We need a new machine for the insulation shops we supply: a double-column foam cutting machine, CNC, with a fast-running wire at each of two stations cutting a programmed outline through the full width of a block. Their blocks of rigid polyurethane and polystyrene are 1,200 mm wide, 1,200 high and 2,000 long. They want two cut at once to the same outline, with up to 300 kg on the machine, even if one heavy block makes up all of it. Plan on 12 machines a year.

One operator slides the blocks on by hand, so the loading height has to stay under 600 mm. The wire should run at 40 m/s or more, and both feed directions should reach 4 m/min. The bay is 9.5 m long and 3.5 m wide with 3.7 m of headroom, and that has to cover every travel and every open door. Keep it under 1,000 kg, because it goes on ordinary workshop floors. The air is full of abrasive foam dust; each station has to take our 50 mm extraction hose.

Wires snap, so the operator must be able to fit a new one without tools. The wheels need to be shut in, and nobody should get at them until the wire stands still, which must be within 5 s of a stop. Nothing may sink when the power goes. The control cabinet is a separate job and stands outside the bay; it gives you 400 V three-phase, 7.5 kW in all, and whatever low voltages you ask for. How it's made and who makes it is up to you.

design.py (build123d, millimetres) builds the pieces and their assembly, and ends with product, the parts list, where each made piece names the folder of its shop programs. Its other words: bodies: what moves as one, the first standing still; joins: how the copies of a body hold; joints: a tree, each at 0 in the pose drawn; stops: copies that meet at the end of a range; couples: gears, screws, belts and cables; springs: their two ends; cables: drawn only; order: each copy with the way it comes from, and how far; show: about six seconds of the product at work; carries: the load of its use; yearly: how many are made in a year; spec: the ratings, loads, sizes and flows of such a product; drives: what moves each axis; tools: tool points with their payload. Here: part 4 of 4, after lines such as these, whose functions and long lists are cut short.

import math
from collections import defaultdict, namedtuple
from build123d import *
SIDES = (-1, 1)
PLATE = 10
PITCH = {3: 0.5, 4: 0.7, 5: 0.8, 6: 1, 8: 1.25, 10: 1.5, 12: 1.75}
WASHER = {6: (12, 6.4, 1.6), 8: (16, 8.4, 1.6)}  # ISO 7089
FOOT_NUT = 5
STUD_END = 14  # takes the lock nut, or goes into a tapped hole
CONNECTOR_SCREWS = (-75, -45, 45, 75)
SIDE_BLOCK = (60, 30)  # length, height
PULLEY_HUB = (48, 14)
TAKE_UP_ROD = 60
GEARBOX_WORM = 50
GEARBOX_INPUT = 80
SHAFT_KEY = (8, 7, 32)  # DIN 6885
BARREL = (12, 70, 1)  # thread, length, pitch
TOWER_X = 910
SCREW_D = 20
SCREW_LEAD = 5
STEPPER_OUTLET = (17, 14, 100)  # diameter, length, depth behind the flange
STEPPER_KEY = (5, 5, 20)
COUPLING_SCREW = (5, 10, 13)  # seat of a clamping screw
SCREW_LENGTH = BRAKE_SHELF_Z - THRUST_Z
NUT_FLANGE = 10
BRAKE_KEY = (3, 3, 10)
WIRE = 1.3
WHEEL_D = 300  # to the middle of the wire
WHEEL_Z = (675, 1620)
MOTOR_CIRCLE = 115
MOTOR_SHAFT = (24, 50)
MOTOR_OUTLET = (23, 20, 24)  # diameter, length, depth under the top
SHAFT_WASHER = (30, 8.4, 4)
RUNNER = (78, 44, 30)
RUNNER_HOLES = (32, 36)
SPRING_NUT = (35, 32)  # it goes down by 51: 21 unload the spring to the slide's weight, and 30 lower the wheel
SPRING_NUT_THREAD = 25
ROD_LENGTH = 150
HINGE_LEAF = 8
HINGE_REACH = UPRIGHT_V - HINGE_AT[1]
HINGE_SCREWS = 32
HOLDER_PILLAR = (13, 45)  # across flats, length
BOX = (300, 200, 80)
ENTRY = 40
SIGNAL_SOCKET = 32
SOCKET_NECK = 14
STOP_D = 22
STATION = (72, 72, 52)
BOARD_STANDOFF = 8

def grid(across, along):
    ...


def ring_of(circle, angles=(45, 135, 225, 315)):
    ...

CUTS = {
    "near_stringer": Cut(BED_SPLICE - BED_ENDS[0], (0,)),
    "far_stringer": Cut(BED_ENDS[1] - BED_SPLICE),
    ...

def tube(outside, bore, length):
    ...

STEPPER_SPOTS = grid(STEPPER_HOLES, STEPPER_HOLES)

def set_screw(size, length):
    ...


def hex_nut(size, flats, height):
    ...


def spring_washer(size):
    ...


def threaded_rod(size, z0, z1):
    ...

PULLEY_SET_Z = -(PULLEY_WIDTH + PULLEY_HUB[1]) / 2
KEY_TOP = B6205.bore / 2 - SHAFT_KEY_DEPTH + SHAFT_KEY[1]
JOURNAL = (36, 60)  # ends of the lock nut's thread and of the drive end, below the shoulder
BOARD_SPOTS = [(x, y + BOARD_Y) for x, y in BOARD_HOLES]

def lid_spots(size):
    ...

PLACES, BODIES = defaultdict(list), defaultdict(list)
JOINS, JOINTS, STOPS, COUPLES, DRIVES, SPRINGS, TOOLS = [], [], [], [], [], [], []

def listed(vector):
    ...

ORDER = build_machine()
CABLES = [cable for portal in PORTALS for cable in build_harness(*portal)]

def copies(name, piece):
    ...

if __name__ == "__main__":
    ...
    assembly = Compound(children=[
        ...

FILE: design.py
        *copies("Set screw M6x20", set_screw(6, 20)),  # Set screw M6x20
        *copies("Set screw M8x12", set_screw(8, 12)),  # Set screw M8x12
        *copies("Shaft washer", tube(*SHAFT_WASHER)),  # Shaft washer
        *copies("Spring washer M6", spring_washer(6)),  # Spring washer M6
        *copies("Spring washer M8", spring_washer(8)),  # Spring washer M8
        *copies("Spring washer M10", spring_washer(10)),  # Spring washer M10
        *copies("Thin nut M10", hex_nut(10, 16, FOOT_NUT)),  # Thin nut M10
        *copies("Threaded rod", threaded_rod(12, -ROD_LENGTH, 0)),  # Threaded rod
        *copies("Washer M6", tube(*WASHER[6])),  # Washer M6
        *copies("Washer M8", tube(*WASHER[8])),  # Washer M8
    ])


def thread(male, size, start, end, pitch=None):
    return {"male": male, "d": size, "pitch": pitch or PITCH[size], "from": listed(start), "to": listed(end)}


def lid_threads(size):
    return [thread(False, 4, (x, y, size[2]), (x, y, size[2] - 10)) for x, y in lid_spots(size)]


def made(material, finish, *names):
    return {name: {"folder": name.lower().replace(" ", "_"), "material": material, "finish": finish} for name in names}


def bought(name, material, finish, grams, *threads, **more):
    return {"bought": name, "material": material, "finish": finish, "grams": grams, **({"threads": list(threads)} if threads else {}), **more}


STEPPER_NAME = "NEMA stepper motor 34 with encoder, 86 x 118 over its cap, keyed shaft 14, 3 N m, 6 A, 48 V, with M17 hybrid connector"
GEARBOX_NAME = "worm gearbox NMRV050, 30:1, hollow output 25, NEMA 34 input"
BALL_SCREW_NAME = f"ball screw and nut 20 x 5, thread {SCREW_LENGTH:g} long, ends machined, 15.2 kN"
BRAKE_NAME = "spring-applied brake 2 N m, 24 V 15 W, bore 10, 76 x 37, enclosed"
MOTOR_NAME = "slim induction saw motor 140 x 380, flange B14, 3 kW, 2860 rpm, 230/400 V, inverter duty to 87 Hz, with M23 connector"
IDLER_NAME = "toothed idler pulley HTD 5M, 40 teeth, 25 mm belt, with two ball bearings on a sleeve"
ROLLER_NAME = "ball-bearing guide roller 40 for slot 10, POM tyre, eccentric stud M10 x 24, 1000 N"
SIDE_ROLLER_NAME = "ball-bearing guide roller 40 with rib 8, POM tyre, eccentric stud M10 x 44, 1000 N"
CARRYING_ROLLER_NAME = "plain roller 40 x 40 on two ball bearings, POM tyre, stud M10 x 14, 2000 N"
THRUST_BEARING_NAME = "angular contact ball bearing 7202 B, 15 x 35 x 11, sealed, ground for pairing with light preload, 8 kN static axial"
HINGE_NAME = "cranked door hinge for profile 50, 56 high, die-cast zinc"
WIRE_LENGTH = 4 * TOWER_X + 2 * (WHEEL_Z[1] - WHEEL_Z[0]) + math.pi * WHEEL_D

PIECES = {
    **made("aluminium 6063-T6", "#d9dce0 anodised aluminium", *[name.replace("_", " ").capitalize() for name in CUTS]),  # anodised as bars; cut ends are bare
    **made("plywood", "#3a302b paint", "Near panel", "Middle panel", "Far panel"),
    **made("aluminium 6061-T6", "black paint", "Roller spacer", "Side roller block", "Idler block", "Bearing block", "Draw plate"),
    **made("aluminium 6061-T6", "black anodised aluminium", "Wheel"),
    **made("rubber NR", "black rubber", "Tyre"),  # a carbon-filled compound of 80 Shore A, which drains the wire's static
    **made("acetal (POM)", "white plastic", "Belt pad"),
    **made("aluminium 6061-T6", "aluminium", "Belt clamp", "Belt jaw", "Thrust housing", "Nut arm", "Idler hub", "Spring abutment", "Pillar", "Shaft ring",
           "Slide stop", "Sensor pad", "Sensor foot"),
    **made("mild steel S235", "black paint", "Gearbox plate", "Motor shelf", "Brake shelf", "Thrust cap", "Roller plate", "Wheel plate", "Hood plate",
           "Dust spigot", "Drive plate", "Tension plate", "Motor plate"),
    **made("steel C45", "blackened steel", "Axle", "Drive hub", "Tension slide", "Sensor flag"),
    **made("hardened shaft steel", "ground steel", "Cross shaft"),  # C45 shafting, sold ground to h6 and not hardened
    **made("steel DC01", "#1d2023 paint", "Front left guard", "Front right guard", "Rear left guard", "Rear right guard", "Wire cover", "Dust hood",
           "Wheel skirt"),
    **made("galvanised steel DX51D", "zinc steel", "Socket plate"),

    "Spring nut": {"folder": "spring_nut", "material": "brass C360", "finish": "brass",
                   "threads": [thread(False, 12, (0, 0, -SPRING_NUT[1]), (0, 0, SPRING_NUT_THREAD - SPRING_NUT[1]))]},
    **made("spring steel", "steel", "Tension spring"),
    **made("FR4", "green plastic", "Sensor board"),
    **{name: {"bought": name.replace("Screw", "ISO4762")} for name in PLACES if name.startswith("Screw")},
    **{f"{ring} ring {size}": {"bought": f"BEARING {size}"} for ring in ("Inner", "Outer") for size in (6205, 6902)},  # sealed; the 6205 with C3 play
    **{f"{ring} ring 7202": bought(THRUST_BEARING_NAME, "bearing steel", "steel", grams) for ring, grams in (("Inner", 15), ("Outer", 30))},
    **{f"Hammer nut M{size}": bought(f"hammer nut for profile 45, slot 10, M{size}, steel", "mild steel", "zinc steel", 7, thread(False, size, (0, 0, 2.5), (0, 0, -6))) for size in (4, 6, 8)},
    **{f"Key {w}x{h}x{length}": bought(f"parallel key DIN6885 A {w} x {h} x {length}, steel C45", "steel C45", "bright steel", grams)
       for (w, h, length), grams in ((SHAFT_KEY, 13), (STEPPER_KEY, 3.7), (BRAKE_KEY, 0.7))},
    "Countersunk screw M6x30": {"bought": "ISO10642 M6x30", "finish": "blackened steel"},
    "Countersunk screw M8x20": {"bought": "ISO10642 M8x20"},
    "Countersunk screw M8x30": {"bought": "ISO10642 M8x30"},
    "Button screw M6x10": {"bought": "ISO7380 M6x10"},
    "Pan screw M3x6": {"bought": "ISO7045 M3x6"},
    "Pan screw M4x8": {"bought": "ISO7045 M4x8"},
    "Pan screw M4x12": {"bought": "ISO7045 M4x12"},
    "Set screw M6x8": {"bought": "ISO4026 M6x8"},
    "Set screw M6x20": {"bought": "ISO4026 M6x20"},
    "Set screw M8x12": {"bought": "ISO4026 M8x12"},
    "Threaded rod": {"bought": f"ROD M12x{ROD_LENGTH}"},
    "Draw rod": {"bought": f"ROD M6x{TAKE_UP_ROD}"},
    "Friction screw": bought("nylon-tipped set screw M6 x 10", "steel C45", "blackened steel", 1.2, thread(True, 6, (0, 0, 1.6), (0, 0, 10))),
    **{f"Washer M{size}": {"bought": f"ISO7089 M{size}"} for size in WASHER},
    **{f"Spring washer M{size}": bought(f"spring lock washer DIN 127 B for M{size}", "spring steel", "zinc steel", grams) for size, grams in ((6, 0.8), (8, 1.6), (10, 2.5))},
    "Clinch stud": {"bought": "STUD M6x16"},
    **{f"Lock nut M{size}": {"bought": f"ISO7040 M{size}"} for size in (6, 8, 10)},
    "Thin nut M10": {"bought": "ISO4035 M10"},
    "Sensor nut": {"bought": "ISO4035 M12x1"},
    "Nut M12": {"bought": "ISO4032 M12"},
    "Earth lug": bought("earth ring terminal M6 for 2.5 mm2", "copper", "nickel", 1.6),
    "Axle washer": bought("large or penny washer ISO7093 M10, 30 x 2.5, zinc steel", "mild steel", "zinc steel", 12),
    "Shaft washer": bought("shaft end washer for M8, 30 x 4, hardened", "steel C45", "blackened steel", 20),
    "Circlip": bought("bore circlip DIN 472 52 x 2, groove 55 x 2.15", "spring steel", "blackened steel", 9, flexible=True),
    "Bearing lock nut": bought("self-locking bearing nut M15x1", "steel C45", "blackened steel", 19, thread(False, 15, (0, 0, 0), (0, 0, 11), 1)),
    **{f"Lock nut M{size}": bought(f"hex lock nut M{size}x{pitch}, 5 high", "brass", "nickel", grams, thread(False, size, (0, 0, 0), (0, 0, 5), pitch))
       for size, pitch, grams in ((STEPPER_OUTLET[0], 1, 8), (STOP_D, 1, 10), (MOTOR_OUTLET[0], 1, 9), (SIGNAL_SOCKET, 1.5, 14), (ENTRY, 1.5, 26))},
    "Stringer connector": bought("straight connector for profiles with slot 10, 180 long, four M8", "mild steel", "zinc steel", 200,
                                 *[thread(False, 8, (x, 0, 3.5), (x, 0, -6)) for x in CONNECTOR_SCREWS]),
    "Corner bracket": bought("corner bracket 42 x 42 for slot 10 profile, die-cast", "aluminium A380", "aluminium", 65),
    "End cap": bought("end cap for profile 50 x 50", "PA6", "#2b2d33 plastic", 11),
    "Levelling foot": bought("levelling foot, fixed base M10 x 30, base 40, 150 kg", "zinc steel", "zinc steel", 32, thread(True, 10, (0, 0, 0), (0, 0, 30))),
    "Rubber foot": bought("rubber foot with stud 40 x 35, M8 x 11, 70 kg", "rubber", "black rubber", 60, thread(True, 8, (0, 0, 0), (0, 0, -11))),
    "Buffer": bought("rubber stop buffer with stud 20 x 20, M6 x 10", "rubber", "black rubber", 11, thread(True, 6, (0, 0, 0), (0, 0, -10))),
    "Lift buffer": bought("polyurethane stop buffer with stud 40 x 20, M8 x 10, 95 Shore A", "TPU", "black rubber", 45, thread(True, 8, (0, 0, 0), (0, 0, -10))),
    "Guide roller": bought(ROLLER_NAME, "acetal (POM)", "black plastic", 70),
    "Roller stud": bought(ROLLER_NAME, "steel C45", "zinc steel", 75, thread(True, 10, (0, 0, 3 - PLATE), (0, 0, -PLATE - STUD_END))),
    "Side roller": bought(SIDE_ROLLER_NAME, "acetal (POM)", "black plastic", 70),
    "Side stud": bought(SIDE_ROLLER_NAME, "steel C45", "zinc steel", 90, thread(True, 10, (0, 0, 3 - SIDE_BLOCK[1]), (0, 0, -SIDE_BLOCK[1] - STUD_END))),
    "Carrying roller": bought(CARRYING_ROLLER_NAME, "acetal (POM)", "black plastic", 95),
    "Carrying stud": bought(CARRYING_ROLLER_NAME, "steel C45", "zinc steel", 60, thread(True, 10, (0, 0, 0), (0, 0, -STUD_END))),
    "Drive pulley": bought("timing pulley HTD 5M, 40 teeth, 25 mm belt, bore 25, keyway", "aluminium 6061", "aluminium", 250,
                           thread(False, 6, (KEY_TOP, 0, PULLEY_SET_Z), (PULLEY_HUB[0] / 2, 0, PULLEY_SET_Z))),
    "Idler pulley": bought(IDLER_NAME, "aluminium 6061", "aluminium", 180),
    "Idler sleeve": bought(IDLER_NAME, "bearing steel", "steel", 130),
    "Table belt": bought("timing belt HTD 5M, 25 wide, polyurethane with steel cords, 16520 long", "TPU", "white plastic", 1650, flexible=True),
    "Gearbox housing": bought(GEARBOX_NAME, "aluminium A380", "grey paint", 2200,
                              *[thread(False, 6, (GEARBOX_WORM + x, -GEARBOX_INPUT, z), (GEARBOX_WORM + x, 12 - GEARBOX_INPUT, z)) for x, z in STEPPER_SPOTS]),
    "Gearbox wheel": bought(GEARBOX_NAME, "phosphor bronze", "steel", 950),
    "Gearbox worm": bought(GEARBOX_NAME, "case-hardening steel 16MnCr5", "steel", 350),
    "Stepper body": bought(STEPPER_NAME, "laminated steel", "black paint", 2050),
    "Stepper plug": bought(STEPPER_NAME, "zinc", "nickel", 50),
    "Stepper shaft": bought(STEPPER_NAME, "stainless steel 303", "ground steel", 650),
    "Coupling": bought("clamping double-disc coupling 32 x 40, bores 14 and 12, 6 N m, for 0.15 of offset", "aluminium 7075-T6", "aluminium", 75,
                       *[thread(False, 4, (-0.75, COUPLING_SCREW[1], k * COUPLING_SCREW[2]), (-10, COUPLING_SCREW[1], k * COUPLING_SCREW[2])) for k in SIDES]),
    "Ball screw": bought(BALL_SCREW_NAME, "bearing steel", "bright steel", 3250,
                         thread(True, SCREW_D, (0, 0, 0), (0, 0, SCREW_LENGTH), SCREW_LEAD), thread(True, 15, (0, 0, -JOURNAL[0]), (0, 0, -20), 1)),
    "Ball nut": bought(BALL_SCREW_NAME, "bearing steel", "grey steel", 338, thread(False, SCREW_D, (0, 0, -NUT_FLANGE), (0, 0, 40), SCREW_LEAD)),
    "Brake body": bought(BRAKE_NAME, "mild steel S235", "zinc steel", 765),
    "Brake disc": bought(BRAKE_NAME, "mild steel S235", "blackened steel", 53),
    "Motor housing": bought(MOTOR_NAME, "aluminium", "#aab4be paint", 15500, *[thread(False, 8, (x, y, 0), (x, y, -16)) for x, y in ring_of(MOTOR_CIRCLE)]),
    "Motor plug": bought(MOTOR_NAME, "zinc", "nickel", 110),
    "Motor cowl": bought(MOTOR_NAME, "mild steel", "#34363b paint", 330),
    "Motor shaft": bought(MOTOR_NAME, "steel C45", "steel", 1670, thread(False, 8, (0, 0, MOTOR_SHAFT[1]), (0, 0, MOTOR_SHAFT[1] - 19))),
    "Cutting wire": bought(f"endless abrasive cutting wire {WIRE} x {WIRE_LENGTH:.0f}", "spring steel", "steel", 55, flexible=True),
    "Tension rail": bought("linear guide rail 20, 140 long", "bearing steel", "ground steel", 310),
    "Tension runner": bought("linear guide ball carriage 20, standard, 17.8 kN", "bearing steel", "ground steel", 300,
                             *[thread(False, 5, (x, y, RUNNER[2]), (x, y, RUNNER[2] - 6)) for x, y in grid(*RUNNER_HOLES[::-1])]),
    "Block sensor": bought("inductive proximity sensor 40 x 18 x 15, range 8 on all metals, PNP, 24 V", "PBT-GF30", "#e0a010 plastic", 40),
    "Table sensor": bought("inductive proximity sensor M12x1, 70 long, range 8 on steel, PNP, 24 V", "brass", "nickel", 35,
                           thread(True, BARREL[0], (0, 0, -5), (0, 0, -BARREL[1]), BARREL[2])),
    "Guard lock": bought("solenoid guard lock, locked by spring and released by current, 1000 N, two channels for door and bolt, key release, 24 V 6 W",
                         "PA6-GF30", "light grey plastic", 420),
    "Lock plate": bought("tongue actuator for the guard lock, on a plate 110 x 36 x 6", "mild steel", "nickel", 190),
    "Hinge base": bought(HINGE_NAME, "zinc", "black paint", 130),
    "Hinge leaf": bought(HINGE_NAME, "zinc", "black paint", 100,
                         *[thread(False, 6, (-HINGE_LEAF, -HINGE_REACH, k * HINGE_SCREWS / 2), (0, -HINGE_REACH, k * HINGE_SCREWS / 2)) for k in SIDES]),
    "Cable holder": bought("flat cable clamp 45 x 10 with M6 stud, nylon", "PA6", "white plastic", 3.5, thread(True, 6, (0, 0, 0), (0, 0, -10))),
    "Holder pillar": bought("hexagon pillar 13 x 45, M6 male and female, nylon", "PA6", "white plastic", 7.5, thread(True, 6, (0, 0, 0), (0, 0, -10)),
                            thread(False, 6, (0, 0, HOLDER_PILLAR[1]), (0, 0, HOLDER_PILLAR[1] - 12))),
    "Terminal box": bought("polycarbonate enclosure 300 x 200 x 80, IP66, with wall lugs and inserts, entries cut", "PC", "light grey plastic", 540,
                           *lid_threads(BOX), *[thread(False, 3, (x, y, BOARD_STANDOFF), (x, y, BOARD_STANDOFF - 6)) for x, y in BOARD_SPOTS]),
    "Box lid": bought("clear lid with foamed-in gasket for the enclosure 300 x 200", "PC", "clear", 280),
    "Stop station": bought("box for one 22 mm button, 72 x 72 x 52, IP65, with M12 cable gland", "PC", "light grey plastic", 90, *lid_threads(STATION)),
    "Station lid": bought("yellow lid with foamed-in gasket for the button box 72 x 72", "PC", "yellow plastic", 22),
    "Blanking plug": bought("blanking plug for a 22 mm panel hole, IP66", "PA6", "grey plastic", 6, thread(True, STOP_D, (0, 0, 0), (0, 0, -10), 1)),
    "Signal gland": bought("multiple cable gland M40x1.5 for six signal cables", "PA6", "grey plastic", 50, thread(True, ENTRY, (0, 0, 0), (0, 0, -10), 1.5)),
    "Panel socket": bought("keyed 16-pole signal panel socket connector M32, 60 V 5 A, IP67", "zinc", "nickel", 110,
                           thread(True, SIGNAL_SOCKET, (0, 0, 0), (0, 0, -SOCKET_NECK), 1.5)),
    "Motor socket": bought("keyed shielded bulkhead socket connector M23, 5 poles and earth on its shell, 630 V 28 A, IP67", "zinc", "nickel", 120,
                           thread(True, MOTOR_OUTLET[0], (0, 0, 0), (0, 0, 20), 1)),
    "Stepper socket": bought("keyed shielded hybrid bulkhead socket connector M17, 12 poles, 60 V 8 A, IP67", "zinc", "nickel", 60,
                             thread(True, STEPPER_OUTLET[0], (0, 0, 0), (0, 0, 20), 1)),
    "Stop button": bought("emergency stop head 22 mm, mushroom 40, twist release", "PA6", "red plastic", 30, thread(True, STOP_D, (0, 0, 0), (0, 0, -14), 1)),
    "Stop contacts": bought("emergency stop contact block 2 NC, 24 V 3 A, with fixing ring", "PA6", "black plastic", 30, thread(False, STOP_D, (0, 0, 0), (0, 0, 14), 1)),
}


def cutting(table, lift, turns):
    return {"move": {"table": table, "front lift": lift, "rear lift": lift, "front wire": 360 * turns, "rear wire": 360 * turns}, "seconds": 1.1, "steady": True}


product = {
    "name": "Double-column fast-wire foam cutting machine",
    "yearly": 12,
    "pieces": PIECES,
    "bodies": dict(BODIES),
    "joins": JOINS,
    "joints": JOINTS,
    "stops": STOPS,
    "couples": COUPLES,
    "drives": DRIVES,
    "tools": TOOLS,
    "springs": SPRINGS,
    # The control cabinet, with main switch, mains fuses and a stop button of its own, stands at the loading end and is left out.
    # It plugs into each right tower. Every voltage has its own size of socket: M23 for 400 V, M17 for 48 V, M32 for 24 V.
    # Rails:  400 V 3~ 11 A (motor in delta, to 87 Hz) from one inverter a portal, held to 2.8 kW from the mains, with braking resistor and safe torque off, by the motor socket
    #         48 V 6 A (PELV) from five closed-loop stepper drivers, by the stepper sockets
    #         24 V 2 A a portal from the control supply, by the terminal box's socket and the sensor board, which fuses sensors and brakes
    #         earth from the motor socket's shell by a lead to the frame; every motor's shield lies on the shells of its socket and plug
    # Wire motors (2):    inverter, shielded 4 x 1.5 lead "wire motor", whose fourth core earths the motor and, by a lead, its plate
    # Lift steppers (4):  a driver each, shielded hybrid leads (4 x 0.75, earth, encoder) "left stepper" and "right stepper"
    # Table stepper:      its driver, a like lead "table stepper" of the rear portal
    # Encoders (5):       each to its driver; a following error of 1 mm on any motor halts all five
    # Lift brakes (4):    0.63 A each, board plugs "left brake" and "right brake"; both poles come through monitored contacts of the safety relay
    # Guard locks (4):    0.25 A each to release, board plugs "left lock" and "right lock"; without current they stay locked. The safety relay releases
    #                     them once the inverter and the standstill sensor both show rest, and no sooner than 90 s after a wire break
    # Sensors (14):       PNP inputs, board plugs "left home", "right home", "left top", "right top", "wire break" and "table end" to the motion
    #                     controller, and "standstill" to the safety relay
    # Stop buttons (4):   one on the outside of each tower, board plugs "left stop" and "right stop", in series with the locks' contacts on both
    #                     channels of the safety relay. It drops the brakes and halts the steppers at once, and cuts the 48 V rail after 0.3 s.
    #                     The inverters brake the wheels (0.075 kg m2) with 10 N m, in 2.3 s from 45 m/s and 4 s from 78, and lose their torque
    #                     after 5 s (stop category 1). If the mains fail, they brake on the wheels' own energy.
    "cables": CABLES,
    "order": ORDER,
    "show": [cutting(table, lift, 4 * k) for k, (table, lift) in enumerate([(-700, 0), (-700, 800), (100, 1200), (900, 800), (900, 0), (0, 0)], 1)],
    "carries": [{"on": ["Middle panel-1"], "newtons": 3000}],
    "spec": {"grams": 840000, "volts": 400, "watts": 7500},
}
